**Background**

Operators of shopping centres, cinemas and amusement halls want to sell fresh cotton candy without an attendant. They need an automatic cotton candy vending machine that makes each portion in view of the buyer and hands it out. It must look like a small cottage with a tiled roof, and carry the operator's round badge and a three-character name. It is a middle-priced product. Cost matters, but a machine that stands still costs the operator more. About 200 are made a year.

**Goals**

- Payload at the stick: 50 g, stick included, as a ball of up to 300 mm across.
- A serving within three minutes.
- Four sugars of different colour, and at least 150 servings between refills.
- The hand-out's sill no higher than 850 mm, so that children reach it.
- Customers can't touch hot or moving parts.
- The machine rinses its own sugar path.

**Constraints**

- Overall no more than 1,600 mm wide, 1,050 mm deep and 2,600 mm high. For delivery it passes a doorway 1,000 mm wide and 2,000 mm high.
- No more than 350 kg empty; two people roll it into place.
- Single-phase supply, 230 V, 50 Hz, 16 A; rated input 1,900 W.
- Indoors or under a canopy, 5 to 40 °C, with sugar dust and damp inside.
- It takes the operator's paper sticks, 10 mm thick and 300 mm long, and a 21.5 inch touchscreen computer with a visible face of 476 × 268 mm and VESA 100 holes.
- Surfaces that touch sugar or floss suit food and can be washed. The machine is to pass IEC 60335-2-75.
- The maker builds sheet-metal vending cabinets. At this number neither large press tools nor large injection moulds pay, and assembly is by a small team.

## Design

**What has to happen between the sugar and the customer**

A 50 g payload is a 12 g stick and 38 g of floss. In three minutes I must feed and melt that sugar, wind it, carry a 300 mm ball to the customer and close everything behind it. The loads are tiny. The difficult things are heat, stickiness and small hands.

I split a 1,300 mm wide cabinet with a steel divider. The right side is the spinning chamber behind glass. The left column, 510 mm wide, holds the hand-out, with the sugar below it and the electrics behind. The head stands at x = 425 and the hand-out clip at x = -400, so the stick travels 825 mm sideways.

A linear rail could do that, but it would run through the divider, and no door could close across it. An arm reaches through and folds back. I take three parallel joints and a twirling holder, with links of 220 and 160 mm. From the shoulder at x = -75 the wrist needs about 330 mm to serve the clip, and the links give 380.

One door at the hand-out would leave a way to the 190 °C cup whenever it opens. I therefore use two as an airlock. A sliding polycarbonate door faces the customer, and a stainless inner door covers the passage. A sprung bolt rated at 1,000 N holds the inner one. The contactor for drives and heat stays in only while the pickup door is shut or the inner door is bolted. The arm's three drives also hang on a relay of their own, which drops out whenever the pickup door is open.

**The arm**

| Axis | Needs, stretched out | Rated | Peak through 20:1 at 90% |
|---|---|---|---|
| Shoulder | about 7.5 N m | 20 N m | 1.9 × 20 × 0.9 = 34 N m |
| Elbow | about 2.3 N m | 6 N m | 0.45 × 20 × 0.9 = 8.1 N m |
| Wrist | about 0.5 N m | 3.2 N m | 0.25 × 20 × 0.9 = 4.5 N m |

The needs are estimates, to be confirmed on the first arm. Brakes hold 1.5 × 20 = 30 N m at the shoulder and 0.4 × 20 = 8 N m at the elbow. The wrist has none; without power the light hand may sink to its stop. Before the pickup door opens, the arm is therefore parked with the wrist 6° above that stop and nothing under the hand.

The links are 8 mm 6061 plate, milled from both sides. At the 34 mm waist the section modulus is 8 × 34² / 6 = 1,541 mm³, so even the shoulder's peak torque gives only 22 MPa, where 6061-T6 endures about 97 MPa in fatigue. The shoulder's two 6805 bearings have their centres 15 mm apart. Even if all 25 N or so of arm hung in the stick's plane, 78 mm off their middle, the front one would carry only 25 × 78 / 15 + 12.5 = 143 N, which is little beside that size's static rating of about 2,600 N. Elbow and wrist share one housing, one shaft and one cover.

The holder turns at 600 rpm on a 0.1 N m gearmotor. A forked spring grips the paper stick, and the bore guides it.

**Melting sugar in something that spins**

The cup is 100 mm across and runs at up to 5,000 rpm, a rim speed of 26 m/s. Melt leaves through 24 slots, 3 mm wide and 0.4 mm deep. Sugar must enter on the axis, so the spindle is hollow and the 200 W motor stands beside it, with a 1:1 toothed belt. Hub, cup and lid have about 0.0017 kg m² of inertia; at 0.38 N m they are up to speed in under three seconds.

For the heat, slip rings would foul with sugar. A fixed radiant heater would pass an estimated 250 W across the gap, against an estimated need of 600 W. I choose a 1,200 W induction coil round a nickel-plated C45 hub, with 1.5 mm of air between them. The upper bearing is the hot one, so both are 6004s for 200 °C with food-grade grease.

A blower sends 0.05 m³/s through the 8,000 mm² ring round the cup. That is about 6 m/s, and it lifts the floss to the stick.

**Four sugars and a stack of sticks**

Bins over the head would feed by gravity, but they would hang where stick and floss must be. I put them low in the left column, behind a hatch, and blow the sugar across. Each has an acetal roller with four pockets of 0.3 g. At 20 rpm that is 24 g/min, so 38 g takes 95 s. A bin holds about 2.4 litres, or 2 kg; four make 8 kg, some 210 portions. With a bin lifted out, its roller can be touched, so a switch beside the hatch cuts the drives' power when the hatch is opened.

The stick magazine has about 30,000 mm² of cross-section above its roller, enough for roughly 300 sticks. A grooved roller takes one out, a channel tips it upright, and it drops through a spout into the arm's holder.

A 3 mm tube inside the sugar pipe brings rinse water into the cup, and two lances rinse the well. The well drains to a can low enough for the hose to fall all the way.

**A cottage from flat sheet**

At 200 a year I laser-cut and fold the cabinet from 1.5 to 3 mm steel and weld it to sawn box tube. That needs no special dies, and a changed hole costs nothing. The price is welding time, and sheet that has to be drawn with open corners and rounded bends. Stainless pieces near food are cut the same way; the well below its flange and the blade get a non-stick coat.

A one-piece moulded roof would be 1,430 mm wide and need just the tool I can't have. I lap nine strips of 4 mm ASA on each slope instead, laser-cut, with the joints engraved. Slots let them move on their steel purlins. Plaque, badge and light box are thermoformed with 4° of draft. Most bearing seats, the cup and its hub are turned. The two drive covers share a small mould, and a few awkward shapes are printed in PA12.

I buy drives, bearings, actuators, pumps, fans, casters, screen and supplies.

**Leads, water and getting at things**

Five arm leads run as one harness, 530 mm from grommet to elbow, where the longest way takes 430. They pass the divider over rubber trim. Hoses stay low, and partitions have grommets. Mains passes a filter and a 16 A breaker with a 30 mA residual-current trip; box, lid, head and both doors have their own earth leads.

The cabinet is welded and coated first. The head module is built on the bench and set on rubber mounts, and the well goes over it. Sugar station, stick feed, airlock doors and arm follow from the front, and the electrical box from the back. The roof is built aside and held by four screws from below. In service, the white door opens the chamber, the hatch the sugar, and the rear door the electrics.

**Checking against the brief**

- Payload 50 g: met; the shoulder has more than twice the torque it needs.
- 300 mm ball: missed at the hand-out; winding one is to be tested. The hand-out is 354 mm wide, but the raised door leaves 413 mm of height, and a full ball stands some 40 mm above that edge. So far the customer has to dip it on the way out. Before release the clip must sit lower, as the door has only 26 mm left to rise.
- Three minutes: to be tested. Winding leaves 85 s for everything else.
- Four sugars, 150 servings: met by volume if the four colours sell alike, with about 210 portions of sugar and 300 sticks. How long the rinse water lasts is to be tested.
- Sill under 850 mm: met, 752 mm.
- Size: met, 1,430 wide, about 918 deep and 2,330 mm high.
- Doorway: met without the roof, 840 mm front to back and about 1,692 mm high.
- Mass: estimated at about 320 kg, to be weighed, and rolled by two people as a trial. Six casters are rated at 250 kg each.
- Supply: 1,200 W of coil and 600 W of supplies at 88% make about 1,880 W. That is 1% under the limit with an assumed 88%, so it isn't shown; the supplies' data sheets and a measured input have to settle it.
- Hot parts: out of reach behind the bolted door. Moving parts: missed by guarding alone. The arm's slot under the inner door stays open, 22 mm wide, and a finger could meet the upper arm. The control holds the arm still while the pickup door is open. A command alone doesn't protect a finger, so opening that door also cuts the arm's power. The brakes hold shoulder and elbow, and the parked hand, out of a finger's reach, sinks 6° at most. With this cut-off: met for the arm. The pickup door isn't shown to be safe: its 50 N drive stops for a finger only through a light curtain and the control. That chain has to be assessed, or the door needs a drive that slips at a harmless force.
- Rinsing: missed in part. Cup and well are rinsed, to be tested with burnt sugar; rollers, collecting box and sugar pipe stay dry and are cleaned by hand. Water left there would cake the next sugar, so I ask the buyer before release: is hand cleaning acceptable for that stretch? If not, it needs a rinse that also dries it, which has to be worked out and which the model doesn't have.
- 5 to 40 °C, food contact and IEC 60335-2-75: to be tested.
- Sticks and screen: met; the holder's bore is 10.5 mm, and the white door has a 476 × 268 mm opening and a VESA 100 bracket.
- Look: met, with a tiled roof, a 282 mm round badge and three cut characters.
- Cost: not costed; parts and hours have to be priced before release.

Some weak spots stay open. The bin gates are plain slides without seal or detent, and need both. Sticks may arch over their roller, and a few more turns should break the arch; if trials with a full magazine say otherwise, it needs a stirrer. The arm's leads rub on the sill trim at each delivery, so they belong on the service list, and need a sleeve whose life is tested first.

design.py (build123d, millimetres) builds the pieces and their assembly, and ends with product, the parts list, where each made piece names the folder of its shop programs. Its other words: bodies: what moves as one, the first standing still; joins: how the copies of a body hold; joints: a tree, each at 0 in the pose drawn; loops: pins that close a linkage; couples: gears, screws, belts and cables; cables: drawn only; order: each copy with the way it comes from, and how far; show: about six seconds of the product at work; yearly: how many are made in a year; spec: the ratings, loads, sizes and flows of such a product; drives: what moves each axis; tools: tool points with their payload. Part 1 of 7:

FILE: design.py
"""Automatic cotton candy vending machine, cottage version."""

import math
from collections import namedtuple
from functools import cache

from build123d import *


# Panels of the cabinet are drawn about its datum: on the ground, under the middle of the front face.
Section = namedtuple("Section", "wide high wall")
Window = namedtuple("Window", "left right low high")

# ---------------------------------------------------------------- stock
SKIN, SHEET, PLATE = 1.5, 2, 3  # sheet steel
BEND = 2  # inside radius
EDGE_BREAK = 0.3  # on the panels' cut edges that a hand meets
PLINTH_TUBE, UPRIGHT_TUBE, LEDGE_TUBE = Section(30, 70, 2), Section(30, 30, 2), Section(100, 30, 2)
DOOR_TUBE, HINGE_TUBE, KEEPER_TUBE, FLAT_BAR = Section(20, 20, 2), Section(30, 20, 2), Section(30, 15, 1.5), Section(20, 10, None)
CLEAR = {2.5: 2.9, 3: 3.4, 4: 4.5, 5: 5.5, 6: 6.6, 8: 9}  # ISO 273 clearance holes
PITCH = {2.5: 0.45, 3: 0.5, 4: 0.7, 5: 0.8, 6: 1, 8: 1.25}
PILOT = 3.3  # for ST4.2 tapping screws
CLINCH, CLINCH_BODY = {3: 4.2, 4: 5.4, 5: 6.4}, {3: (6.3, 1.5), 4: (7.9, 2), 5: (8.7, 2)}  # self-clinching nuts in sheet: hole, and body across and high
RIVET_NUT, RIVET_NUT_LONG, CRIMP = {4: 6, 5: 7}, 11, 3  # flush rivet nuts in tube: hole, length, and the crimp before the thread

# ---------------------------------------------------------------- cabinet
HALF = 650
DEPTH = 670
PLINTH_Z = 90
FLOOR = PLINTH_Z + PLINTH_TUBE.high + SHEET
TOP = 1688
MIDDLE = (FLOOR + TOP) / 2
INSIDE = HALF - SKIN
DIVIDER = -140  # its left face
CHAMBER = DIVIDER + SHEET
BACK = DEPTH - SHEET
REVEAL = 30  # the frame begins behind the door
STEP_RIGHT, STEP_DEPTH = -130, 130
POSTS = [(-600, -80), (-180, -80)]
POST_D, POST_SHOULDER, POST_BALL, POST_NECK = 55, 248, 54, 26
POST_HIGH = 308
POST_PLATE, POST_PLATE_T = Window(-20, 40, -20, 80), 6  # under the step, about the post
CASTERS = POSTS + [(600, 50), (600, 620), (-155, 620), (-600, 620)]
CASTER_PLATE, CASTER_PLATE_T, CASTER_HOLES, CASTER_FLANGE = 100, 6, 58, 5
CEILING = 1240  # its underside
LOFT = CEILING + SHEET
DECK_LOW, DECK_HIGH, DECK_SLOPE = 422, 617, (122, 187)  # top faces, and where the slope begins and ends
DECK_FRONT, LIP = 28, 20
BAY = Window(34, 520, 640, CEILING)  # front, back, floor and roof of the pickup bay
BAY_LIP, BAY_NOTCH = 60, -570
PASSAGE = Window(100, 515, 800, 1180)  # in the divider
EDGE_TRIM = 170  # rubber on its sill and rear edge, where the arm's cables pass
LINK_SLOT = Window(299, 321, 682, 810)
DIVIDER_WAYS = [(590, 1330), (590, 660), (606, 350), (606, 235)]  # cable and hose ways
WAY_D = 50
ROOF_SCREWS = [(x, y) for x in (-590, 590) for y in (100, 570)]
ROOF_WAY = (-300, 440)  # over the closed roof of the bay
REAR_EDGE = -200  # where the rear skin meets the rear door
REAR_VENT, INLET, INLET_SCREWS, INLET_BOX = (480, 1520), (-60, 370), 68, (52, 36)
LOUVRE, LOUVRE_SCREWS = 160, 140  # over each vent in the back

# ---------------------------------------------------------------- fronts and doors
DOOR_LOW, DOOR_HIGH, DOOR_LEFT = FLOOR + 3, TOP - 3, -131
DOOR_DEEP = SHEET + DOOR_TUBE.high
STILE = DOOR_HIGH - DOOR_LOW - 2 * (SHEET + BEND) - 1
RAIL = HALF - DOOR_LEFT - DOOR_TUBE.wide - HINGE_TUBE.wide
RAIL_X = DOOR_LEFT + DOOR_TUBE.wide + RAIL / 2
SEAL_WIDE, SEAL_HIGH, SILL_SEAL = 9, 11, (770, 4.5)  # sponge strips round the doors, squeezed by about a third
FACE_X = 250  # middle of window and screen
WINDOW, WINDOW_R = Window(FACE_X - 324, FACE_X + 324, 625, 1151), 60
GLASS_LAP, GLASS_T, GASKET_T, GASKET_SHOW = 16, 5, 2, 6
GASKET_FREE = 3  # foam, squeezed by a third
GLASS_ROOM = 2  # all round the pane
WINDOW_RAILS = (WINDOW.low - GLASS_LAP - GLASS_ROOM - 10, WINDOW.high + GLASS_LAP + GLASS_ROOM + 10)
CLAMP_LONG, CLAMP_T, CLAMP_SCREWS, BED_WIDE = 660, 1, (-300, -100, 100, 300), 9
CLAMP_DROP = SHEET + 2 * GASKET_T + GLASS_T - DOOR_DEEP
SCREEN_Z, SCREEN_W, SCREEN_H = 1440, 476, 268
SCREEN_CASE, SCREEN_RAILS, VESA = (510, 305, 35), (1262, 1668), 100  # VESA 100
SPEAKERS, SPEAKER_Z, SPEAKER_EARS = (-150, 150), 1625, 40
SCANNER, SCANNER_W, SCANNER_H, SCANNER_EARS = (569, 1442), 90, 68, 94
HINGE_ZS, HINGE_AT = (MIDDLE - 595, MIDDLE, MIDDLE + 595), (HALF - 2, 26)
HINGE_LONG, HINGE_LEAF, HINGE_T, HINGE_PIN, HINGE_HOLES = 40, 18, 4, 5, [(-10, 9), (-10, 31)]
STAY_AT, STAY_Z, STAY_EYE_T = (350, 95), 1620, 1.5  # a door's wire stay, on the top plate and on the far stile
COLUMN_X = -407  # middle of plaque, pickup opening and payment box
PICKUP = Window(COLUMN_X - 177, COLUMN_X + 177, 752, 1196)
SHUTTER, SHUTTER_T, SHUTTER_Y, SHUTTER_LIFT = Window(COLUMN_X - 188, COLUMN_X + 188, 715, 1210), 4, 16, 450
GUIDE_X, GUIDE_Z, GUIDE_LONG, GUIDE_SCREWS = 201, 1190, 960, (-440, -150, 150, 440)
LIFTER_Z, LIFTER_SCREWS, LIFT_ROD = 710, [(-576, 735), (-550, 735)], (-597, 62)
FRONT_SCREWS = [(x, 38) for x in (-540, -370, -200)]
FRONT_STUD_XS, FRONT_STUD_ZS, FRONT_STUD = (UPRIGHT_TUBE.wide / 2 - INSIDE, DIVIDER - UPRIGHT_TUBE.wide / 2), (615, 1290), (4, 40)  # through the front uprights
CURTAIN = (12, 9, 456)  # a light curtain between the front and the pickup door
HATCH, HATCH_GAP, HATCH_HINGE_ZS = Window(-577, -210, 200, 552), 2, (260, 490)
HATCH_AXIS = (-590, 8)  # behind the front
LOCK_D, LOCK_IN, LOCK_LONG, CAM_REACH = 19, 27, 20, 39
CAM_WASHER = (4.3, 12, 1)  # ISO 7093
HATCH_LOCK_Z, LOCK_PLATE = 490, Window(-18, 18, -24, 60)
REAR_LOCK_Z, REAR_STILE_X, REAR_DOOR_VENT = 1320, 275, (430, 480)
DOOR_LOCK, DOOR_STOP_ZS = (66, 300), (220, 1500)  # the white door is locked from the hatch's side

# ---------------------------------------------------------------- trim
TRIM_HIGH, TRIM_RECESS, TRIM_WALL, TRIM_DRAFT, FACE_T = 42, 5, 2.5, 4, 3
RIM_GAP = 0.7  # the bosses carry the shells, and their trimmed rims stand clear
BOSS_D, BOSS_LONG = 20, TRIM_HIGH - TRIM_RECESS - TRIM_WALL
PLAQUE_Z = 1244
PLAQUE = [(-128, 0, 20), (128, 0, 20), (153, 216, 12), (0, 375, 12), (-153, 216, 12)]
PLAQUE_FACE = [(-99, 48, 8), (99, 48, 8), (118, 232, 50), (0, 320, 90), (-118, 232, 50)]
PLAQUE_SCREWS = [(0, 60), (0, 285)]
PLAQUE_BOSSES = [*PLAQUE_SCREWS, *[(x, 170) for x in (-70, 70)]]
EAVE_BAR, EAVE_APEX, EAVE_LONG, EAVE_PITCH, EAVE_SCREWS = (25, 60), 417, 276, 46, (70, 220)
PAYMENT_Z, PAYMENT, PAYMENT_BOSSES = 643, (416, 165, 36), [(-140, 0), (140, 0)]
LIGHT_BOX_Z, LIGHT_BOX, LIGHT_BOX_RIM = 1818, (1110, 176, 50), 20
LIGHT_BOX_BOSSES = [(-480, 0), (-160, 0), (160, 0), (480, 0)]
STRIP_LONG, STRIP_OFFSET = 960, 35  # LED strips
BADGE_AT, BADGE_D, BADGE_RIM = (-370, 2160), 282, 18

# ---------------------------------------------------------------- roof
LEDGE_Z, LEDGE_HALF, LEDGE_FRONT, LEDGE_BACK = TOP + SHEET, 670, -90, DEPTH + 20
ATTIC = LEDGE_Z + LEDGE_TUBE.high
ROOF_HALF, ROOF_PITCH, RIDGE_Z = 715, 24, 2143
COURSES, COURSE, TILES, TILE_T, TILE_SAG = 9, 54, 14, 4, 22
SLOPE_LONG, TILE_SKIRT, EAVE_OVER = COURSES * COURSE, 14, 2
TILE_LAP = 28
TILE_JOINT = (0.5, 0.3)  # engraved between the tiles of a course, wide and deep
TILE_TILT = math.degrees(math.asin(TILE_T / COURSE))
PURLIN_LONG, PURLIN_COURSES, PURLIN_AT, PURLIN_SCREWS = 1400, (2, 8), 39, (-530, -180, 180, 530)
TILE_SLIP = 2  # each way in the screw slots; 35 K moves the outer ones by 1.5
CHIMNEY_X, CHIMNEY, CHIMNEY_TOP = 617, 92, 2294
CAP_Z, CAP_WIDE, CAP_HIGH, POT_WIDE, POT_HIGH = 2258, 146, 40, 68, 28
HEARTS, HEART_PITCH, HEART_Z = 8, 125, 2192
LEG_XS, LEG_WIDE, LEG_SCREWS, LEG_HOLE_ZS = (BADGE_AT[0], -68, 281), 36, (-9, 9), (2075, 2125)
SIGN_AT, SIGN_T, SIGN_BORDER, LETTER_T = (-198, 2046), 10, 15, 5
INSERT, RIDGE_SQUEEZE = (5, 8), 1.2
# Strokes of the three cut characters: from, to and width.
CHARACTERS = [
    [(44, 15, 44, 150, 28), (0, 100, 90, 100, 24), (6, 42, 44, 88, 22), (44, 82, 70, 62, 18), (129, 130, 129, 160, 24), (82, 131, 176, 131, 20),
     (82, 107, 176, 107, 13), (82, 84, 176, 84, 18), (94, 76, 94, 140, 24), (164, 76, 164, 140, 24), (129, 0, 129, 86, 26), (78, 54, 184, 54, 24),
     (90, 5, 90, 64, 24), (172, 5, 172, 64, 24)],
    [(205, 134, 374, 134, 24), (245, 104, 245, 160, 26), (333, 108, 333, 160, 26), (202, 66, 256, 112, 22), (235, 8, 235, 92, 26),
     (298, 10, 298, 130, 27), (286, 21, 374, 21, 26), (363, 10, 363, 52, 23), (262, 52, 364, 94, 22)],
    [(437, 12, 437, 150, 26), (392, 86, 492, 86, 23), (398, 134, 434, 94, 19), (474, 134, 440, 94, 17), (396, 32, 434, 78, 20), (472, 38, 440, 78, 17),
     (542, 140, 542, 174, 24), (484, 145, 598, 145, 22), (495, 5, 495, 155, 22), (498, 117, 590, 117, 15), (498, 93, 600, 93, 15), (514, 69, 590, 69, 15),
     (547, 40, 547, 140, 22), (580, 62, 580, 124, 20), (515, 40, 594, 40, 20), (515, 2, 594, 2, 20), (526, -7, 526, 49, 22), (583, -7, 583, 49, 22)],
]

# ---------------------------------------------------------------- arm
SHOULDER_X, SHOULDER_Z, STICK_Y = -75, 690, 260
UPPER_ARM, FOREARM, LINK_T, LINK_WAIST, LINK_GAP = 220, 160, 8, 34, 5
POSE = {"shoulder": -67, "elbow": 129, "wrist": 22}
LIMITS = {"shoulder": (-75, 165), "elbow": (-135, 135), "wrist": (-130, 130)}
OVERTRAVEL, STOP_PIN = 5, 6
# One joint: bearing, gearbox face, housing, shaft flange, the plate that carries it, home sensor and stop pins.
Joint = namedtuple("Joint", "bore outer width output key keyway reach pilot pilot_high bolt bolt_circle housing spigot collar seal seal_wide flange flange_bolt flange_circle plate boss sensor stop cap")
LARGE = Joint(25, 37, 7, 14, 5, 9.3, 30, 40, 3, 5, 52, 64, 43, 28, 35, 4, 42, 4, 33, 10, 84, 37, 33, 76)  # 6805, 60 mm gearbox
SMALL = Joint(15, 24, 5, 8, 3, 5.4, 22, 25, 2, 3, 36, 46, 29, 17, 23, 3, 28, 3, 21, 8, 64, 28, 25, 60)  # 6802, 42 mm gearbox
SPIGOT, SPACER, FLANGE_T, SENSOR_D = 2, 8, 6, 5
SPIGOT_RELIEF = 0.3  # a housing seats on its shoulder only; its spigot stays off the recess's floor
SHOULDER_PLATE, SHOULDER_HOME = Window(-60, 80, -120, 60), 210
SHOULDER_SCREWS = [(x, y) for x in (-46, 64) for y in (-104, 44)]
DRIVES = {"shoulder": (60, 72, 57, 76), "elbow": (42, 40, 42, 40), "wrist": (42, 40, 42, 28)}  # gearbox and motor, across and long
BRAKES = {"shoulder": 32, "elbow": 22, "wrist": 0}  # length of the spring-applied brake behind the motor
ENCODER, COVER_WALL, COVER_SCREW_Z, CAP_THICK = 14, 2.5, -10, 12
STICK_D, STICK_LONG, STICK_FOOT, STICK_OVER = 10, 300, 86, 20  # the stick's axis lies STICK_OVER before the hand plate
HAND_WIDE, HAND_TO = 48, 74
TWIRL_AT, TWIRL_LONG, TWIRL_WIDE, TWIRL_BOLTS = 42, 28, 32, 17
TWIRL_SCREWS, HAND_COVER_SCREW, TWIRL_SET_SCREW = [(62, -12), (62, 12)], (49, 10), 53
HOLDER_D, MOUTH_D, MOUTH_FROM, MOUTH_AT = 28, 30, 113, 128
HOLDER_BORE, HOLDER_FLOOR, GRIP_SLOT, GRIP_WIDE, GRIP_T, GRIP_FORK = 10.5, 78, 6, 5.4, 1, (2.2, 96)
GRIP_PATH = [(10, HOLDER_FLOOR), (5.3, 102), (8.5, 109)]  # heel, jaw and tip
HAND_Y = STICK_Y + STICK_OVER + LINK_T
UPPER_ARM_Y = HAND_Y + 2 * (LINK_GAP + LINK_T)
SHOULDER_Y = UPPER_ARM_Y + LINK_GAP + LARGE.plate
ARM_REST, ARM_REST_AT = (90, 50, 5), (293, 562)  # on the slope of the deck
ARM_WAY = (480, 712)  # in the side of the shoulder box

# ---------------------------------------------------------------- head
HEAD_X, HEAD_Z = 425, 440  # top of the head plate
WELL_D, WELL_FLANGE, WELL_SCREW_CIRCLE, WELL_DEEP = 236, 300, 278, 75
SLEEVE_D, SLEEVE_HIGH, SLEEVE_DOWN = 170, 29, 41  # its rim lies 6 under the outlets
GUTTER_D, GUTTER_LIP, DRAIN_D, DRAIN_LONG, DRAIN_RADIUS = 145, 12, 16, 66, 104
SHROUD_GAP, SHROUD_NOTCHES = 2, [(270, 54, 60), (30, 10, 12)]  # over the head plate; for blower and coil lead: bearing, angle and height
WELL_BLOWER, WELL_BLOWER_AT, WELL_BLOWER_EARS = (120, 60), (0, -150), 140  # across and high
HEAD_PLATE, HEAD_PLATE_T = Window(-85, 85, -215, 198), 5
MOUNTS, MOUNT_HIGH = [(x, y) for x in (-65, 65) for y in (-60, 80)], 20
HEAD_RAIL_Y, HEAD_RAIL_LONG = 60, 290
SPINDLE_D, SPINDLE_BORE, SPINDLE_BEARING, SPINDLE_SPAN = 20, 14, (20, 42, 12), 68  # 6004
SPINDLE_BOLTS, SPINDLE_FLANGE, SPINDLE_TAIL, SPINDLE_FLAT = 62, 7, -32, 9.4
BUSH_SEAT, BUSH_LONG, BUSH_FLANGE = 16, 10, 4  # in both ends of the spindle
HUB_Z, HUB_BODY_Z, HUB_D, CUP_Z = 80, 92, 84, 120
CUP_D, CUP_BORE, CUP_FLOOR, CUP_HIGH, CUP_BOLTS = 100, 82, 6, 22, 58
LID_T, LID_BOLTS, LID_CIRCLE, LID_VENTS, LID_VENT_D, OUTLET = 5, 24, 91, 34, 8, (3, 0.4)
DEFLECTOR_D, DEFLECTOR_T, DEFLECTOR_GAP = 46, 2, 3
HEATER_Z, HEATER_CIRCLE = 93, 114
BELT_SPAN, PULLEY_TEETH, PULLEY_D, BELT_Z, BELT_WIDE = 150, 30, 46.6, -26, 15  # HTD 450-5M-15
NEMA23, MOTOR_TURN = 47.14, 45  # turned, so that its screws stand clear of the belt
PIPE_D, PIPE_TOP, PIPE_LOW, PIPE_R, PIPE_TAIL, STUB_D = 12, 132, -100, 36, 75, 10
WATER_D, WATER_LOW, WATER_AT = 3, -120, (0, 3.45)  # along the wall inside the sugar pipe
PIPE_SCREWS, NOZZLES, PYROMETER = [(-8, -68), (8, -68)], [(-35, 50), (35, 50)], (-35, -50)
FUNNEL_AT, FUNNEL_SCREWS = (-108, 38), [(-77, 32), (-77, 52)]

# ---------------------------------------------------------------- feeders, blade and inner door
WORM_HOLES, WORM_SHAFT = [(x, y) for x in (-9, 24) for y in (-9, 9)], 17  # face of a 370 worm gearmotor
BRACKET_LOW, BRACKET_TALL, BRACKET_FEET = 30, 75, [(-10, -35), (26, -35)]
DRIVE_HUB_D, DRIVE_HUB_LONG = 14, 14
BLADE_LONG, BLADE_WIDE, BLADE_DIP, BLADE_RAISED = 255, 32, 19, -31
DROP_X, CHANNEL, CHANNEL_TAIL, CHANNEL_LONG = 60, 15, 12, 312
DROP_SCREWS = [(-42, 0), (-28, 20)]
SPOUT_BORE, SPOUT_MOUTH, GUARD_RAIL = 13, 21, 230
GUARD_SLOPE = (56, 70)  # the rail closes in between these heights, above a stick that rolls off the ramp
FENCE, FENCE_SCREWS = Window(130, 350, 226, 251), [(160, 236), (320, 236)]
MAGAZINE, ROLLER_Y, ROLLER_D = Window(46, 352, 300, 470), 310, 40  # ends, front and back
MAGAZINE_TOP, MAGAZINE_SCREWS = 1530, [(x, y) for x in (32, 366) for y in (400, 465)]
BAFFLE_LEAN, BAFFLE_RISE, GROOVE_RAMP = 20, 40, 30
BINS, BIN_Y = (-525, -435, -345, -255), 230
BIN, BIN_WALL, BIN_NECK, BIN_MOUTH, BIN_MOUTH_Y, BIN_OPENINGS = (86, 200, 252), 2.5, 39.5, 54, -45, (16, 44)
BIN_GATE, BIN_GATE_SLOT, BIN_GATE_TRAVEL = Window(-11, 11, -70, 58), (24.6, 2.5), 30
SHELF, SHELF_Z = Window(-605, -175, BIN_Y - 70, BIN_Y + 90), 215
SHELF_SCREWS = [(x, y) for x in (-590, -190) for y in (SHELF.low + 12, SHELF.high - 10)]
METER, METER_AXIS, METER_BORE, THROAT, SOCKET = (55, 50, 72), 25, 25, 16, (40, 25)
METER_SCREWS, METER_WALL_Y = [(-21, -18), (21, 18)], BIN_Y + 61
COUPLING, ROLLER_STUB = (22, 5, 33), 10  # across, and its ends from the gearmotor's face
ROLLER_COLLAR, ROLLER_FLOAT, STUB_HOLE = (28, 3), 0.5, (4.1, 3)  # across and thick, its play to the block, and the hole for the coupling's screw
COLLECTOR, COLLECTOR_LONG, STUBS, SPOUT = Section(15, 15, 1.5), 360, (-166, 166), 10
GATE_AXIS, GATE, GATE_SHAFT, GATE_FLANGE = (-128, 530), Window(90, 530, 790, 1190), (12, 770, 1256), 24
BOLT_AT, BOLT_D, BOLT_HIGH, BOLT_THROW, BOLT_EARS = (64, 990), 8, 16.5, 12, 46  # locks the inner door's free edge
GATE_BLOCK_ZS, GATE_BLOCK_SCREWS, GATE_BLOCK_T = (774, 1194), (-17, 22), 18
GATE_WASHER = (12.1, 18, 1.5)  # DIN 988, carries the inner door on its lower bearing
CRANK, CRANK_Z, CRANK_T, CRANK_WIDE, CRANK_DOWEL, GATE_ROD = 58, 1246, 8, 18, 4, 205
ROD_SPARE = 3  # the stroke that is left when the inner door is shut, so that the rod draws it home
CLIP_X, CLIP_Z, CLIP_T, CLIP_SCREWS = -400, 885, 8, [(-70, -10), (-70, 10)]
CLIP_ARM, CLIP_ARM_T = Window(-110, -50, -22, 22), 6  # where its two legs meet

# ---------------------------------------------------------------- services
FAN, FAN_HOLES, FILTER_T, DUCT = (120, 25), 105, 5, (92, 64, 3)  # the duct: wide, high and its flange
AIR_FAN, EXHAUST_FAN = (HEAD_X, 320), (520, 540)
EXHAUST_VENT = (EXHAUST_FAN[0], LOFT + FILTER_T + FAN[1] + DUCT[1] / 2)
TRAY, TRAY_LIP, TANK, TANK_YS = Window(-108, 102, 60, 590), 15, (200, 255, 195), (194, 456)
WASTE_HIGH = 120  # low enough for the drain to fall all the way
PUMPS, AIR_PUMP, BLOWER, PUMP_EARS = [(190, 470), (190, 330)], (190, 190), (-520, 540), 76
LAMP, LAMP_SCREWS, HYGROMETER = (250, 70), 560, (600, 400)
DROP_SENSOR, SENSOR_SCREWS = (105, STICK_Y), 20
DOOR_SWITCHES, SWITCH_SCREWS, DOOR_MAGNET, DOOR_MAGNET_Y = [(-40, 36), (-330, DEPTH - 36)], 40, (15, 8), 14
PICKUP_SWITCH, PICKUP_MAGNET = (-540, 688), (-552, 40)  # on the bay's lip and under the lifter
HATCH_SWITCH, HATCH_MAGNET = (HATCH.right + 11, 400), (HATCH.right - 9, 400)  # behind the pink front and on the hatch
EARTH_STUD, LOCK_WASHER_T, LUG_T, LUG_LONG = (-230, 580), 0.5, 0.8, 16
BOX_EARTH, LID_EARTH, HEAD_EARTH, DOOR_EARTH_Z = (20, -200), (-30, -215), (-70, 120), 260
BOX_AT, BOX, BOX_SCREWS = (-412, 950), (390, 560, 88), [(x, y) for x in (-175, 175) for y in (-262, 262)]
BOX_WAYS, BOX_LID_SCREWS = (-110, 110), (-160, 160)
SUPPLY_24, SUPPLY_12, DRIVER_XS, DRIVER_Y = (-64, 178), (124, 195), (-165, -127, -89, -51), 45
BOARD_AT, BOARD, BOARD_HOLES = (80, 40), (190, 140), [(x, y) for x in (-89, 0, 89) for y in (-64, 64)]
DIN_AT, DIN_LONG, GENERATOR_AT, FILTER_AT = (-70, -120), 200, (82, -135), (160, -120)
BOX_FAN, STOP_BUTTON, PILOT_LAMP = (60, -130), (-110, 150), (20, 150)


# ================================================================ sketches and features
def plan(z=0):
    """Sketch in x and y; the normal points up."""
    return Plane.XY.offset(z)


def front(y=0):
    """Sketch in x and z; the normal points to the front."""
    return Plane.XZ.offset(-y)


def side(x=0):
    """Sketch in y and z; the normal points to the right."""
    return Plane.YZ.offset(x)


def polar(radius, angle, about=(0, 0)):
    return about[0] + radius * math.cos(math.radians(angle)), about[1] + radius * math.sin(math.radians(angle))


def ring(d, count, first=0, about=(0, 0)):
    return [polar(d / 2, first + 360 * k / count, about) for k in range(count)]


def square(pitch, about=(0, 0)):
    return [(about[0] + x * pitch / 2, about[1] + y * pitch / 2) for x in (-1, 1) for y in (-1, 1)]


def pair(pitch, about=(0, 0), angle=0):
    return ring(pitch, 2, angle, about)


def shifted(points, by):
    return [(x + by[0], y + by[1]) for x, y in points]


def honeycomb(rings, pitch, about):
    """A hexagonal field of vent holes."""
    steps = range(-rings, rings + 1)
    return [(about[0] + pitch * (a + b / 2), about[1] + pitch * b * math.sqrt(3) / 2) for a in steps for b in steps if abs(a + b) <= rings]


def grille(about):
    """Four rings of 8 mm slots over a 120 mm fan."""
    spokes = centred(130, 4, 0, about) + centred(4, 130, 0, about)
    return [slot for d in (48, 68, 88, 108) for slot in (circle(d + 8, about) - circle(d - 8, about) - spokes).faces()]


def outline(*corners):
    """A face through corners (x, y) or (x, y, radius)."""
    points, turns = [Vector(c[0], c[1]) for c in corners], []
    for k, corner in enumerate(corners):
        here = points[k]
        back, on = (points[k - 1] - here).normalized(), (points[(k + 1) % len(points)] - here).normalized()
        radius, half = corner[2] if len(corner) > 2 else 0, math.radians(back.get_angle(on)) / 2
        leg = radius / math.tan(half)
        turns.append((here + back * leg, here + (back + on).normalized() * (radius / math.sin(half) - radius) if radius else None, here + on * leg))
    edges = []
    for (start, crown, end), following in zip(turns, turns[1:] + turns[:1]):
        if crown is not None:
            edges.append(Edge.make_three_point_arc(start, crown, end))
        if (following[0] - end).length > 1e-6:
            edges.append(Edge.make_line(end, following[0]))
    face = Face(Wire(edges))
    return face if face.normal_at().Z > 0 else -face


def oblong(wide, high, radius=0):
    return [(x * wide / 2, y * high / 2, radius) for x, y in ((-1, -1), (1, -1), (1, 1), (-1, 1))]


def rect(left, right, low, high, radius=0):
    return outline((left, low, radius), (right, low, radius), (right, high, radius), (left, high, radius))


def centred(wide, high, radius=0, at=(0, 0)):
    return rect(at[0] - wide / 2, at[0] + wide / 2, at[1] - high / 2, at[1] + high / 2, radius)


def circle(d, at=(0, 0)):
    return Face(Wire.make_circle(d / 2, Plane((at[0], at[1], 0))))


def hexagon(flats):
    return outline(*ring(flats / math.cos(math.pi / 6), 6))


def stroke(x0, y0, x1, y1, wide, radius):
    return Pos((x0 + x1) / 2, (y0 + y1) / 2) * Rot(0, 0, math.degrees(math.atan2(y1 - y0, x1 - x0))) * centred(math.hypot(x1 - x0, y1 - y0), wide, radius)


def grown(window, by):
    return Window(window.left - by, window.right + by, window.low - by, window.high + by)


def inset(corners, by):
    """The corners of an anticlockwise convex outline, moved inward."""
    moved = []
    for k, (x, y, radius) in enumerate(corners):
        here = Vector(x, y)
        back, on = [(Vector(c[0], c[1]) - here).normalized() for c in (corners[k - 1], corners[(k + 1) % len(corners)])]
        point = here + (back + on).normalized() * (by / math.sin(math.radians(back.get_angle(on)) / 2))
        moved.append((point.X, point.Y, radius - by))
    return moved


def folded(path, t, radius=BEND):
    """The section of a sheet: one face follows the path, the metal lies to its left."""
    points = [Vector(*p) for p in path]
    ways = [(b - a).normalized() for a, b in zip(points, points[1:])]
    lefts = [Vector(-w.Y, w.X) for w in ways]
    near, far = [(*path[0], 0)], [(points[0] + lefts[0] * t, 0)]
    for k in range(1, len(ways)):
        inward = ways[k - 1].cross(ways[k]).Z > 0
        near.append((*path[k], radius + t * inward))
        far.append((points[k] + (lefts[k - 1] + lefts[k]) * (t / (1 + lefts[k - 1].dot(lefts[k]))), radius + t * (not inward)))
    near.append((*path[-1], 0))
    far.append((points[-1] + lefts[-1] * t, 0))
    return outline(*near, *[(p.X, p.Y, r) for p, r in reversed(far)])


def pad(plane, sketch, depth, mode=Mode.ADD):
    """Extrudes a sketch, or a list of them, along the plane's normal."""
    faces = [plane * face for item in (sketch if isinstance(sketch, list) else [sketch]) for face in item.faces()]
    extrude(faces, amount=abs(depth), dir=plane.z_dir * math.copysign(1, depth), mode=mode)


def pocket(plane, sketch, depth):
    pad(plane, sketch, depth, Mode.SUBTRACT)


def holes(plane, points, d, depth):
    pocket(plane, [circle(d, p) for p in points], depth)


def countersinks(plane, points, d, depth):
    """Clearance holes for ISO 10642 screws, sunk from the plane against its normal."""
    head, shank = 1.12 * d, CLEAR[d] / 2
    cutter = Solid.revolve(Plane.XZ * outline((0, 0), (head, 0), (shank, shank - head), (shank, -depth), (0, -depth)), 360, Axis.Z)
    add([plane.location * Pos(*p) * cutter for p in points], mode=Mode.SUBTRACT)


def turned(profile):
    """Revolves a profile of (radius, z) about Z."""
    revolve(Plane.XZ * outline(*profile), Axis.Z)


def bush(bore, d, low, high, chamfer=0.0):
    """The profile of a plain ring."""
    if not chamfer:
        return [(bore / 2, low), (d / 2, low), (d / 2, high), (bore / 2, high)]
    return [(bore / 2, low), (d / 2 - chamfer, low), (d / 2, low + chamfer), (d / 2, high - chamfer), (d / 2 - chamfer, high), (bore / 2, high)]


def tube(section, length, mitres=()):
    """Box tube along X; a mitred end (-1 or 1) is longest on the -Y side."""
    wide, high, wall = section
    pad(side(-length / 2), centred(wide, high, 1.5 * wall) - centred(wide - 2 * wall, high - 2 * wall, 0.5 * wall), length)
    for end in mitres:
        pocket(plan(-high / 2), outline((end * length / 2, -wide / 2), (end * length / 2, wide / 2), (end * (length / 2 - wide), wide / 2)), high)


def tube_holes(section, points, d):
    """Holes in the +Z wall of a box tube."""
    holes(plan(section.high / 2), points, d, -section.wall)


def frame(origin, x=(1, 0, 0), z=(0, 0, 1)):
    return Plane(origin, x_dir=x, z_dir=z).location


UP, DOWN, LEFT, RIGHT, FORE, AFT = (0, 0, 1), (0, 0, -1), (-1, 0, 0), (1, 0, 0), (0, -1, 0), (0, 1, 0)
DATUM = Location()
HALF_TURN = Pos(0, DEPTH, 0) * Rot(0, 0, 180)  # front right to rear left
FLIP = Rot(180, 0, 0)


# ================================================================ cabinet
def sawn_tube(section, length, mitres=(), drilled=(), d=RIVET_NUT[4]):
    with BuildPart() as part:
        tube(section, length, mitres)
        if drilled:
            tube_holes(section, drilled, d)
    return part.part


def tapped_bar(length, xs):
    with BuildPart() as part:
        pad(side(-length / 2), centred(FLAT_BAR.wide, FLAT_BAR.high), length)
        holes(plan(FLAT_BAR.high / 2), [(x, 0) for x in xs], 4, -FLAT_BAR.high)
    return part.part


def deburred(blank, where=lambda edge: True, square_to=LOCK_D):
    """A panel with its outline and openings broken on both sides; holes up to a diameter stay square, for the nuts, studs and locks that fill them."""
    with BuildPart() as part:
        add(blank)
        sides = {}
        for face in part.faces():
            for wire in [face.outer_wire(), *[opening for opening in face.inner_wires() if round(opening.length / math.pi, 1) > square_to]]:
                for edge in wire.edges():
                    sides.setdefault(edge, []).append(face.normal_at(edge.position_at(0.5)))
        cut = [edge for edge, normals in sides.items() if len(normals) == 2 and abs(normals[0].dot(normals[1])) < 0.01 and round(edge.length, 3) not in (SKIN, SHEET)]
        chamfer([edge for edge in cut if where(edge)], EDGE_BREAK)
    return part.part


def make_plinth_rail():
    return sawn_tube(PLINTH_TUBE, 2 * HALF, (-1, 1))


def make_plinth_side():
    return sawn_tube(PLINTH_TUBE, DEPTH, (-1, 1))


def make_plinth_cross():
    return sawn_tube(PLINTH_TUBE, DEPTH - 2 * PLINTH_TUBE.wide)


def make_step_front():
    return sawn_tube(PLINTH_TUBE, HALF + STEP_RIGHT, (-1, 1))


def make_step_side():
    return sawn_tube(PLINTH_TUBE, STEP_DEPTH, (1,))


def make_caster_plate():
    with BuildPart() as part:
        pad(plan(), centred(CASTER_PLATE, CASTER_PLATE, 6), CASTER_PLATE_T)
        holes(plan(), square(CASTER_HOLES), 6, CASTER_PLATE_T)
        holes(plan(), [(0, 0)], 22, CASTER_PLATE_T)  # reaches the post's screw
    return part.part


def make_post_plate():
    with BuildPart() as part:
        pad(plan(-POST_PLATE_T / 2), rect(*POST_PLATE, 4) - circle(CLEAR[8]), POST_PLATE_T)
    return part.part


LIFT_ROD_SCREWS = shifted([(-17, 78), (17, 78), (17, 30), (-17, 30)], LIFT_ROD)
PUMP_SCREWS = [p for at in (*PUMPS, AIR_PUMP, BLOWER) for p in pair(PUMP_EARS, at)]
SWITCH_HOLES = [p for at in DOOR_SWITCHES for p in pair(SWITCH_SCREWS, at)]


def cut_floor():
    with BuildPart() as part:
        pad(plan(FLOOR), outline((-HALF, -STEP_DEPTH, 3), (STEP_RIGHT, -STEP_DEPTH, 3), (STEP_RIGHT, 0), (HALF, 0, 3), (HALF, DEPTH), (-HALF, DEPTH)), -SHEET)
        holes(plan(FLOOR), POSTS, CLEAR[8], -SHEET)
        pocket(plan(FLOOR), grille(AIR_FAN), -SHEET)  # air for the well
        holes(plan(FLOOR), FRONT_SCREWS + SHELF_SCREWS + LIFT_ROD_SCREWS + PUMP_SCREWS + SWITCH_HOLES + square(FAN_HOLES, AIR_FAN) + [EARTH_STUD], CLINCH[4], -SHEET)
    return part.part


def make_floor():
    return deburred(cut_floor())


def make_upright():
    return sawn_tube(UPRIGHT_TUBE, TOP - FLOOR)


def make_front_upright():
    with BuildPart() as part:
        tube(UPRIGHT_TUBE, TOP - FLOOR)
        holes(front(UPRIGHT_TUBE.wide / 2), [(z - MIDDLE, 0) for z in FRONT_STUD_ZS], CLEAR[5], UPRIGHT_TUBE.wide)
    return part.part


HINGE_UPRIGHT_Y = REVEAL + UPRIGHT_TUBE.wide / 2


def make_hinge_upright():
    across = INSIDE - UPRIGHT_TUBE.wide / 2 - HINGE_AT[0]
    return sawn_tube(UPRIGHT_TUBE, TOP - FLOOR, drilled=[(z - down - MIDDLE, across - x) for z in HINGE_ZS for x, down in HINGE_HOLES])


def cut_side_skin():
    with BuildPart() as part:
        pad(side(INSIDE), rect(REVEAL, DEPTH, FLOOR, TOP), SKIN)
    return part.part


def make_side_skin():
    return deburred(cut_side_skin(), lambda edge: FLOOR < edge.center().Z < TOP)


def cut_rear_skin():
    with BuildPart() as part:
        pad(front(DEPTH), rect(REAR_EDGE, INSIDE, FLOOR, TOP), SHEET)
        holes(front(DEPTH), honeycomb(4, 14, REAR_VENT), 10, SHEET)
        pocket(front(DEPTH), [centred(DUCT[0] - 8, 8, 4, (EXHAUST_VENT[0], EXHAUST_VENT[1] + 12 * k)) for k in range(-2, 3)], SHEET)
        holes(front(DEPTH), [INLET], INLET_BOX[0] + 1, SHEET)  # IEC 60309
        holes(front(DEPTH), pair(INLET_SCREWS, INLET), CLINCH[3], SHEET)
        holes(front(DEPTH), square(LOUVRE_SCREWS, REAR_VENT) + square(LOUVRE_SCREWS, EXHAUST_VENT), CLINCH[4], SHEET)
    return part.part


def make_rear_skin():
    return deburred(cut_rear_skin(), lambda edge: abs(edge.center().X - REAR_EDGE) < 0.01)


GATE_BLOCK_HOLES = [(GATE_AXIS[1] + y, z + GATE_BLOCK_T / 2) for z in GATE_BLOCK_ZS for y in GATE_BLOCK_SCREWS]


def lock_hole(at):
    """The double-D hole of a 19 mm cam lock."""
    return circle(LOCK_D + 0.3, at) & centred(16.3, 30, 0, at)


def make_divider():
    with BuildPart() as part:
        pad(side(DIVIDER), rect(SHEET, BACK, FLOOR, TOP), SHEET)
        pocket(side(DIVIDER), rect(*PASSAGE, 20), SHEET)
        pocket(side(DIVIDER), rect(*LINK_SLOT, 5), SHEET)
        pocket(side(DIVIDER), lock_hole(DOOR_LOCK), SHEET)
        holes(side(DIVIDER), DIVIDER_WAYS, WAY_D, SHEET)
        holes(side(DIVIDER), GATE_BLOCK_HOLES + pair(BOLT_EARS, BOLT_AT, 90), CLINCH[4], SHEET)
    return part.part


def cut_top_plate():
    with BuildPart() as part:
        pad(plan(TOP), rect(-HALF, HALF, 0, DEPTH), SHEET)
        holes(plan(TOP), ROOF_SCREWS, CLEAR[5], SHEET)
        holes(plan(TOP), [*FRONT_SCREWS, STAY_AT, (-STAY_AT[0], DEPTH - STAY_AT[1])], CLINCH[4], SHEET)
        holes(plan(TOP), [ROOF_WAY], WAY_D, SHEET)
    return part.part


def make_top_plate():
    return deburred(cut_top_plate())


def make_bay():
    near, far, low, high = BAY
    with BuildPart() as part:
        pad(side(-INSIDE), folded([(near, low + BAY_LIP), (near, low), (far, low), (far, high), (near, high)], SKIN), INSIDE + DIVIDER)
        pocket(plan(low), rect(-HALF, BAY_NOTCH, 0, LIFT_ROD[1] + 24), BAY_LIP)  # the push rod stands here
        holes(front(near), pair(SWITCH_SCREWS, PICKUP_SWITCH), CLINCH[4], -SKIN)
    return part.part


def upright_notches():
    return [rect(INSIDE - UPRIGHT_TUBE.wide, HALF, 0, REVEAL + UPRIGHT_TUBE.high), rect(INSIDE - UPRIGHT_TUBE.wide, HALF, BACK - UPRIGHT_TUBE.high, DEPTH)]


def front_lip(left, right, top):
    """A flange folded down from the front edge of a partition."""
    pad(side(left), folded([(DECK_FRONT + 10, top), (DECK_FRONT, top), (DECK_FRONT, top - LIP)], SHEET), right - left)


WELL_AT = (HEAD_X, STICK_Y)


def make_deck():
    with BuildPart() as part:
        pad(front(BACK), folded([(INSIDE, DECK_HIGH), (DECK_SLOPE[1], DECK_HIGH), (DECK_SLOPE[0], DECK_LOW), (CHAMBER, DECK_LOW)], SHEET), BACK - DECK_FRONT - SHEET - BEND)
        front_lip(DECK_SLOPE[1] + 15, INSIDE - 35, DECK_HIGH)
        pocket(plan(DECK_HIGH), upright_notches(), -SHEET)
        holes(plan(DECK_HIGH), [WELL_AT], WELL_D + 4, -SHEET)
        holes(plan(DECK_HIGH), ring(WELL_SCREW_CIRCLE, 5, 90, WELL_AT), CLINCH[4], -SHEET)
    return part.part


# The three bracketed gearmotors: z along the output shaft, the bracket's foot toward -y.
BLADE_MOTOR = frame((HEAD_X, STICK_Y - SKIN / 2 - DRIVE_HUB_LONG - SHEET - 2, CEILING - BRACKET_TALL), RIGHT, AFT)
LIFT_MOTOR = frame((DROP_X, STICK_Y - CHANNEL / 2 - DRIVE_HUB_LONG - SHEET - 2, LOFT + BRACKET_LOW), LEFT, AFT)
ROLLER_MOTOR = frame((MAGAZINE.right + 20, ROLLER_Y, LOFT + BRACKET_TALL), FORE, LEFT)
BRACKETS = [(BLADE_MOTOR, BRACKET_TALL), (ROLLER_MOTOR, BRACKET_TALL), (LIFT_MOTOR, BRACKET_LOW)]
CRANK_PIN = polar(CRANK, -45, GATE_AXIS)
ROD_ANCHOR = (CRANK_PIN[0], CRANK_PIN[1] - GATE_ROD - ROD_SPARE)
DROP_AT = (DROP_X, STICK_Y)
CEILING_WAY = (590, 300)


def bracket_feet(motor, high):
    return [motor * frame((x, SHEET - high, z), RIGHT, AFT) for x, z in BRACKET_FEET]


def make_ceiling():
    feet = [(p.position.X, p.position.Y) for bracket in BRACKETS for p in bracket_feet(*bracket)]
    with BuildPart() as part:
        pad(plan(CEILING), rect(CHAMBER, INSIDE, DECK_FRONT + SHEET + BEND, BACK), SHEET)
        front_lip(CHAMBER + 5, INSIDE - 35, LOFT)
        pocket(plan(CEILING), upright_notches(), SHEET)
        pocket(plan(CEILING), grille(EXHAUST_FAN), SHEET)
        holes(plan(CEILING), [DROP_AT], 19, SHEET)
        holes(plan(CEILING), [GATE_AXIS], GATE_SHAFT[0] + 3, SHEET)
        holes(plan(CEILING), [CEILING_WAY], WAY_D, SHEET)
        holes(plan(CEILING), feet + MAGAZINE_SCREWS + FENCE_SCREWS + shifted(DROP_SCREWS, DROP_AT) + square(FAN_HOLES, EXHAUST_FAN) + pair(LAMP_SCREWS, LAMP), CLINCH[4], SHEET)
        holes(plan(CEILING), pair(SENSOR_SCREWS, DROP_SENSOR) + pair(SENSOR_SCREWS, HYGROMETER), CLINCH[3], SHEET)
    return part.part


SHOULDER_BOX = Window(CHAMBER, SHOULDER_X + SHOULDER_PLATE.right - SHEET, SHOULDER_Z + SHOULDER_PLATE.low, SHOULDER_Z + SHOULDER_PLATE.high)


def make_shoulder_box():
    left, right, low, high = SHOULDER_BOX
    with BuildPart() as part:
        pad(side(left), folded([(BACK, high), (SHOULDER_Y, high), (SHOULDER_Y, low)], PLATE, PLATE), right - left)
        holes(front(SHOULDER_Y), [(SHOULDER_X, SHOULDER_Z)], 86, -PLATE)
        holes(front(SHOULDER_Y), shifted(SHOULDER_SCREWS, (SHOULDER_X, SHOULDER_Z)), CLINCH[5], -PLATE)
    return part.part


def make_shoulder_box_side():
    left, right, low, high = SHOULDER_BOX
    with BuildPart() as part:
        pad(front(BACK), folded([(left, low), (right + SHEET, low), (right + SHEET, high)], SHEET), BACK - SHOULDER_Y - PLATE)
        holes(side(right), [ARM_WAY], WAY_D, SHEET)
    return part.part


HEAD_RAIL_Z = HEAD_Z - HEAD_PLATE_T - MOUNT_HIGH - UPRIGHT_TUBE.high / 2
RAIL_LEG = HEAD_RAIL_Z - UPRIGHT_TUBE.high / 2 - FLOOR


def make_head_rail():
    return sawn_tube(UPRIGHT_TUBE, HEAD_RAIL_LONG, drilled=[(y - HEAD_RAIL_Y, 0) for _, y in MOUNTS[:2]], d=RIVET_NUT[5])


def make_rail_leg():
    return sawn_tube(UPRIGHT_TUBE, RAIL_LEG)


def make_box_rail():
    return tapped_bar(BOX[0], [x for x, _ in BOX_SCREWS[::2]])


def make_keeper():
    return sawn_tube(KEEPER_TUBE, 60)


def four_walls(wide, long, high, t):
    """A sheet on z = 0 with its four edges folded up."""
    x, y, back = wide / 2, long / 2, t + BEND
    pad(front(y - back), folded([(-x, high), (-x, 0), (x, 0), (x, high)], t), long - 2 * back)
    pad(side(-x + back + 1), folded([(-y, high), (-y, 0), (y, 0), (y, high)], t), wide - 2 * back - 2)


def make_tank_tray():
    with BuildPart() as part:
        four_walls(TRAY.right - TRAY.left, TRAY.high - TRAY.low, TRAY_LIP, SKIN)
    return part.part


CLIP_SENSOR = (-100, 0)


def make_clip_arm():
    """Its legs reach the side and the back of the bay, and a post stands under the clip."""
    left, right, near, far = CLIP_ARM
    wall, back = -INSIDE - CLIP_X, BAY.right - SKIN - STICK_Y
    with BuildPart() as part:
        pad(plan(), outline((wall, near), (right, near, 6), (right, far, 6), (left + 30, far, 6), (left + 30, back), (left, back), (left, far, 6), (wall, far)), -CLIP_ARM_T)
        holes(plan(), CLIP_SCREWS, 4, -CLIP_ARM_T)
        holes(plan(), pair(SENSOR_SCREWS, CLIP_SENSOR, 90), 3, -CLIP_ARM_T)
    return part.part


CLIP_POST = CLIP_Z - CLIP_ARM_T - BAY.low - SKIN


def make_clip_post():
    return sawn_tube(UPRIGHT_TUBE, CLIP_POST)


def make_arm_rest():
    """The wrist is laid on this pad for shipping and service."""
    return flat_face(oblong(*ARM_REST[:2], 5), ARM_REST[2])


POST_BALL_Z = POST_HIGH - POST_BALL / 2
POST_COVE = 3


def post_profile():
    shaft = outline((0, 0), (POST_D / 2, 0), (POST_D / 2, POST_SHOULDER, POST_COVE), (POST_NECK / 2, POST_SHOULDER, POST_COVE), (POST_NECK / 2, POST_BALL_Z), (0, POST_BALL_Z))
    shape = (shaft + (circle(POST_BALL, (0, POST_BALL_Z)) & rect(0, POST_D, 0, POST_HIGH + 1))).face()
    return shape.fillet_2d(POST_COVE, [v for v in shape.vertices() if abs(v.X - POST_NECK / 2) < 0.01 and v.Y > POST_SHOULDER + POST_COVE + 1])


def make_post():
    with BuildPart() as part:
        revolve(Plane.XZ * post_profile(), Axis.Z)
        holes(plan(), [(0, 0)], 8, 26)
    return part.part


# ================================================================ fronts and doors
def door_leaf(left):
    """A door's skin with its folded top and bottom, hinged at the right."""
    pad(side(left), folded([(DOOR_DEEP, DOOR_HIGH), (0, DOOR_HIGH), (0, DOOR_LOW), (DOOR_DEEP, DOOR_LOW)], SHEET), HALF - left)


def cut_white_front():
    with BuildPart() as part:
        door_leaf(DOOR_LEFT)
        pocket(front(), rect(*WINDOW, WINDOW_R), -SHEET)
        pocket(front(), centred(SCREEN_W, SCREEN_H, 2, (FACE_X, SCREEN_Z)), -SHEET)
        pocket(front(), centred(SCANNER_W, SCANNER_H, 3, SCANNER), -SHEET)
        holes(front(), [p for x in SPEAKERS for p in honeycomb(2, 8, (FACE_X + x, SPEAKER_Z))], 4.5, -SHEET)
        holes(front(), pair(SCANNER_EARS, SCANNER, 90), 4.2, -SHEET)
    return part.part


def make_white_front():
    return deburred(cut_white_front(), square_to=CLINCH[3])


REAR_DOOR_EDGE = -REAR_EDGE + HATCH_GAP
REAR_LOCK = (REAR_DOOR_EDGE + LOCK_IN, REAR_LOCK_Z)


def cut_rear_door():
    with BuildPart() as part:
        door_leaf(REAR_DOOR_EDGE)
        pocket(front(), lock_hole(REAR_LOCK), -SHEET)
        holes(front(), honeycomb(4, 14, REAR_DOOR_VENT), 10, -SHEET)
        holes(front(), square(LOUVRE_SCREWS, REAR_DOOR_VENT), CLINCH[4], -SHEET)
    return part.part


def make_rear_door():
    return deburred(cut_rear_door())


def make_stile():
    return sawn_tube(DOOR_TUBE, STILE, drilled=[(STAY_Z - MIDDLE, 0)])


def make_hinge_stile():
    half = HINGE_TUBE.wide / 2
    with BuildPart() as part:
        tube(HINGE_TUBE, STILE)
        tube_holes(HINGE_TUBE, [(z + up - MIDDLE, HINGE_AT[0] + x - HALF + half) for z in HINGE_ZS for x, up in HINGE_HOLES], RIVET_NUT[4])
        holes(front(-half), [(DOOR_EARTH_Z - MIDDLE, 0)], RIVET_NUT[4], -HINGE_TUBE.wall)
    return part.part


def sponge_strip(long, high):
    with BuildPart() as part:
        pad(side(-long / 2), rect(-SEAL_WIDE / 2, SEAL_WIDE / 2, 0, high), long)
    return part.part


def make_door_seal():
    return sponge_strip(STILE, SEAL_HIGH)


def make_sill_seal():
    return sponge_strip(*SILL_SEAL)


def make_window_rail():
    return sawn_tube(DOOR_TUBE, RAIL, drilled=[(RAIL_X - FACE_X - x, 0) for x in CLAMP_SCREWS])


SPEAKER_SCREWS = [x + way * SPEAKER_EARS / 2 for x in SPEAKERS for way in (-1, 1)]

def make_screen_rail():
    return sawn_tube(DOOR_TUBE, RAIL, drilled=[(RAIL_X - FACE_X - x, 0) for x in (-VESA / 2, VESA / 2, *SPEAKER_SCREWS)])


def make_door_catch():
    """The hook of the lock's cam drops behind its bar."""
    with BuildPart() as part:
        pad(plan(), outline((-10, 0), (16, 0), (16, 20, 3), (-10, 20, 2), (-10, 14.5, 1), (7, 14.5, 1), (7, 3.5, 1), (-10, 3.5, 1)), -SHEET)
    return part.part


def make_window_gasket():
    with BuildPart() as part:
        pad(front(SHEET), rect(*grown(WINDOW, GLASS_LAP), 10) - rect(*grown(WINDOW, -GASKET_SHOW), WINDOW_R - GASKET_SHOW), -GASKET_FREE)
    return part.part


def make_glass_bed():
    """One strip lies under the pane's lower edge, and one under each clamp."""
    with BuildPart() as part:
        pad(plan(), centred(CLAMP_LONG, BED_WIDE, 1), GASKET_T)
    return part.part


def make_glass_clamp():
    """Drawn on the lower rail: y toward the glass, z into the cabinet."""
    with BuildPart() as part:
        pad(side(-CLAMP_LONG / 2), folded([(-9, 0), (12, 0), (12, CLAMP_DROP), (26, CLAMP_DROP)], CLAMP_T, CLAMP_T), CLAMP_LONG)
        holes(plan(), [(x, 0) for x in CLAMP_SCREWS], CLEAR[4], CLAMP_T)
    return part.part


def make_screen_bracket():
    low, high = SCREEN_RAILS
    back, edge = SHEET + SCREEN_CASE[2], SCREEN_CASE[1] / 2 + 6
    path = [(DOOR_DEEP, high + 10), (DOOR_DEEP, SCREEN_Z + edge), (back, SCREEN_Z + edge), (back, SCREEN_Z - edge), (DOOR_DEEP, SCREEN_Z - edge), (DOOR_DEEP, low - 10)]
    with BuildPart() as part:
        pad(side(FACE_X - 70), folded(path, SHEET), 140)
        holes(front(back), square(VESA, (FACE_X, SCREEN_Z)), CLEAR[4], -SHEET)
        holes(front(DOOR_DEEP), [p for z in SCREEN_RAILS for p in pair(VESA, (FACE_X, z))], CLEAR[4], -SHEET)
    return part.part


HATCH_LOCK = (HATCH.right - LOCK_IN, HATCH_LOCK_Z)
EAVE_BARS = [frame((COLUMN_X, -EAVE_BAR[1] / 2, PLAQUE_Z + EAVE_APEX), (way * math.cos(math.radians(EAVE_PITCH)), 0, -math.sin(math.radians(EAVE_PITCH))), (0, -way, 0)) for way in (1, -1)]
EAVE_HOLES = [(p.X, p.Z) for bar in EAVE_BARS for p in [(bar * Pos(x, -EAVE_BAR[0] / 2)).position for x in EAVE_SCREWS]]
TRIM_BOSSES = shifted(PLAQUE_BOSSES, (COLUMN_X, PLAQUE_Z)) + shifted(PAYMENT_BOSSES, (COLUMN_X, PAYMENT_Z))


FRONT_STUDS = [(x, z) for x in FRONT_STUD_XS for z in FRONT_STUD_ZS]


def cut_pink_front():
    back = SHEET + BEND
    with BuildPart() as part:
        pad(front(), rect(-INSIDE, CHAMBER, FLOOR + back, TOP - back), -SHEET)
        pad(side(-560), folded([(48, TOP), (0, TOP), (0, FLOOR), (48, FLOOR)], SHEET), 380)
        pocket(front(), [rect(*PICKUP, 6), rect(*grown(HATCH, HATCH_GAP), 5)], -SHEET)
        holes(front(), TRIM_BOSSES + EAVE_HOLES, CLEAR[4], -SHEET)
        holes(front(), FRONT_STUDS, FRONT_STUD[0], -SHEET)
        holes(plan(FLOOR), FRONT_SCREWS, CLEAR[4], SHEET)
        holes(plan(TOP), FRONT_SCREWS, CLEAR[4], -SHEET)
    return part.part


def make_pink_front():
    return deburred(cut_pink_front(), lambda edge: FLOOR + LIP < edge.center().Z < TOP - LIP)


def cut_hatch():
    with BuildPart() as part:
        pad(front(), rect(*HATCH, 3), -SHEET)
        pocket(front(), lock_hole(HATCH_LOCK), -SHEET)
    return part.part


def make_hatch():
    return deburred(cut_hatch())


def make_lock_plate():
    with BuildPart() as part:
        pad(plan(), rect(*LOCK_PLATE, 4) - lock_hole((0, 0)), SHEET)
    return part.part


def make_lock_cam():
    """The ramp on its hook draws the door in against its seals."""
    with BuildPart() as part:
        pad(plan(), outline((-9, -8, 7), (21, -8), (21, 1.5, 1), (30.5, 1.5, 1), (30.5, -2, 4), (36, -11, 1), (CAM_REACH, -11, 1.5), (CAM_REACH, 10, 6), (-9, 10, 7)), SHEET)
        pocket(plan(), centred(7.2, 7.2, 0.5), SHEET)
    return part.part


def make_guide_stile():
    return tapped_bar(GUIDE_LONG, GUIDE_SCREWS)


GUIDE = (-10, 20, 12, SHUTTER_T + 0.6, 12)  # back, edge, the groove's floor and width, and thickness


def make_shutter_guide():
    back, edge, floor, wide, thick = GUIDE
    with BuildPart() as part:
        pad(side(-GUIDE_LONG / 2), rect(back, edge, -thick / 2, thick / 2) - rect(floor, edge, -wide / 2, wide / 2), GUIDE_LONG)
        holes(plan(thick / 2), [(z, 0) for z in GUIDE_SCREWS], CLEAR[4], -thick)
    return part.part


def make_pickup_door():
    with BuildPart() as part:
        pad(front(SHUTTER_Y), rect(*SHUTTER, 4), -SHUTTER_T)
        holes(front(SHUTTER_Y), LIFTER_SCREWS, CLEAR[4], -SHUTTER_T)
    return part.part


def make_door_lifter():
    y = SHUTTER_Y + SHUTTER_T
    with BuildPart() as part:
        pad(side(-586), folded([(y, LIFTER_Z + 36), (y, LIFTER_Z), (y + 20, LIFTER_Z)], SHEET), 46)
        pad(plan(LIFTER_Z), outline((-586, y + 10), (-540, y + 10), (-540, y + 30, 5), (-586, y + 56, 5), (-610, y + 56, 5), (-610, y + 30, 5)), SHEET)
        holes(front(y), LIFTER_SCREWS, CLINCH[4], -SHEET)
        holes(plan(LIFTER_Z), [LIFT_ROD], CLEAR[6], SHEET)
    return part.part
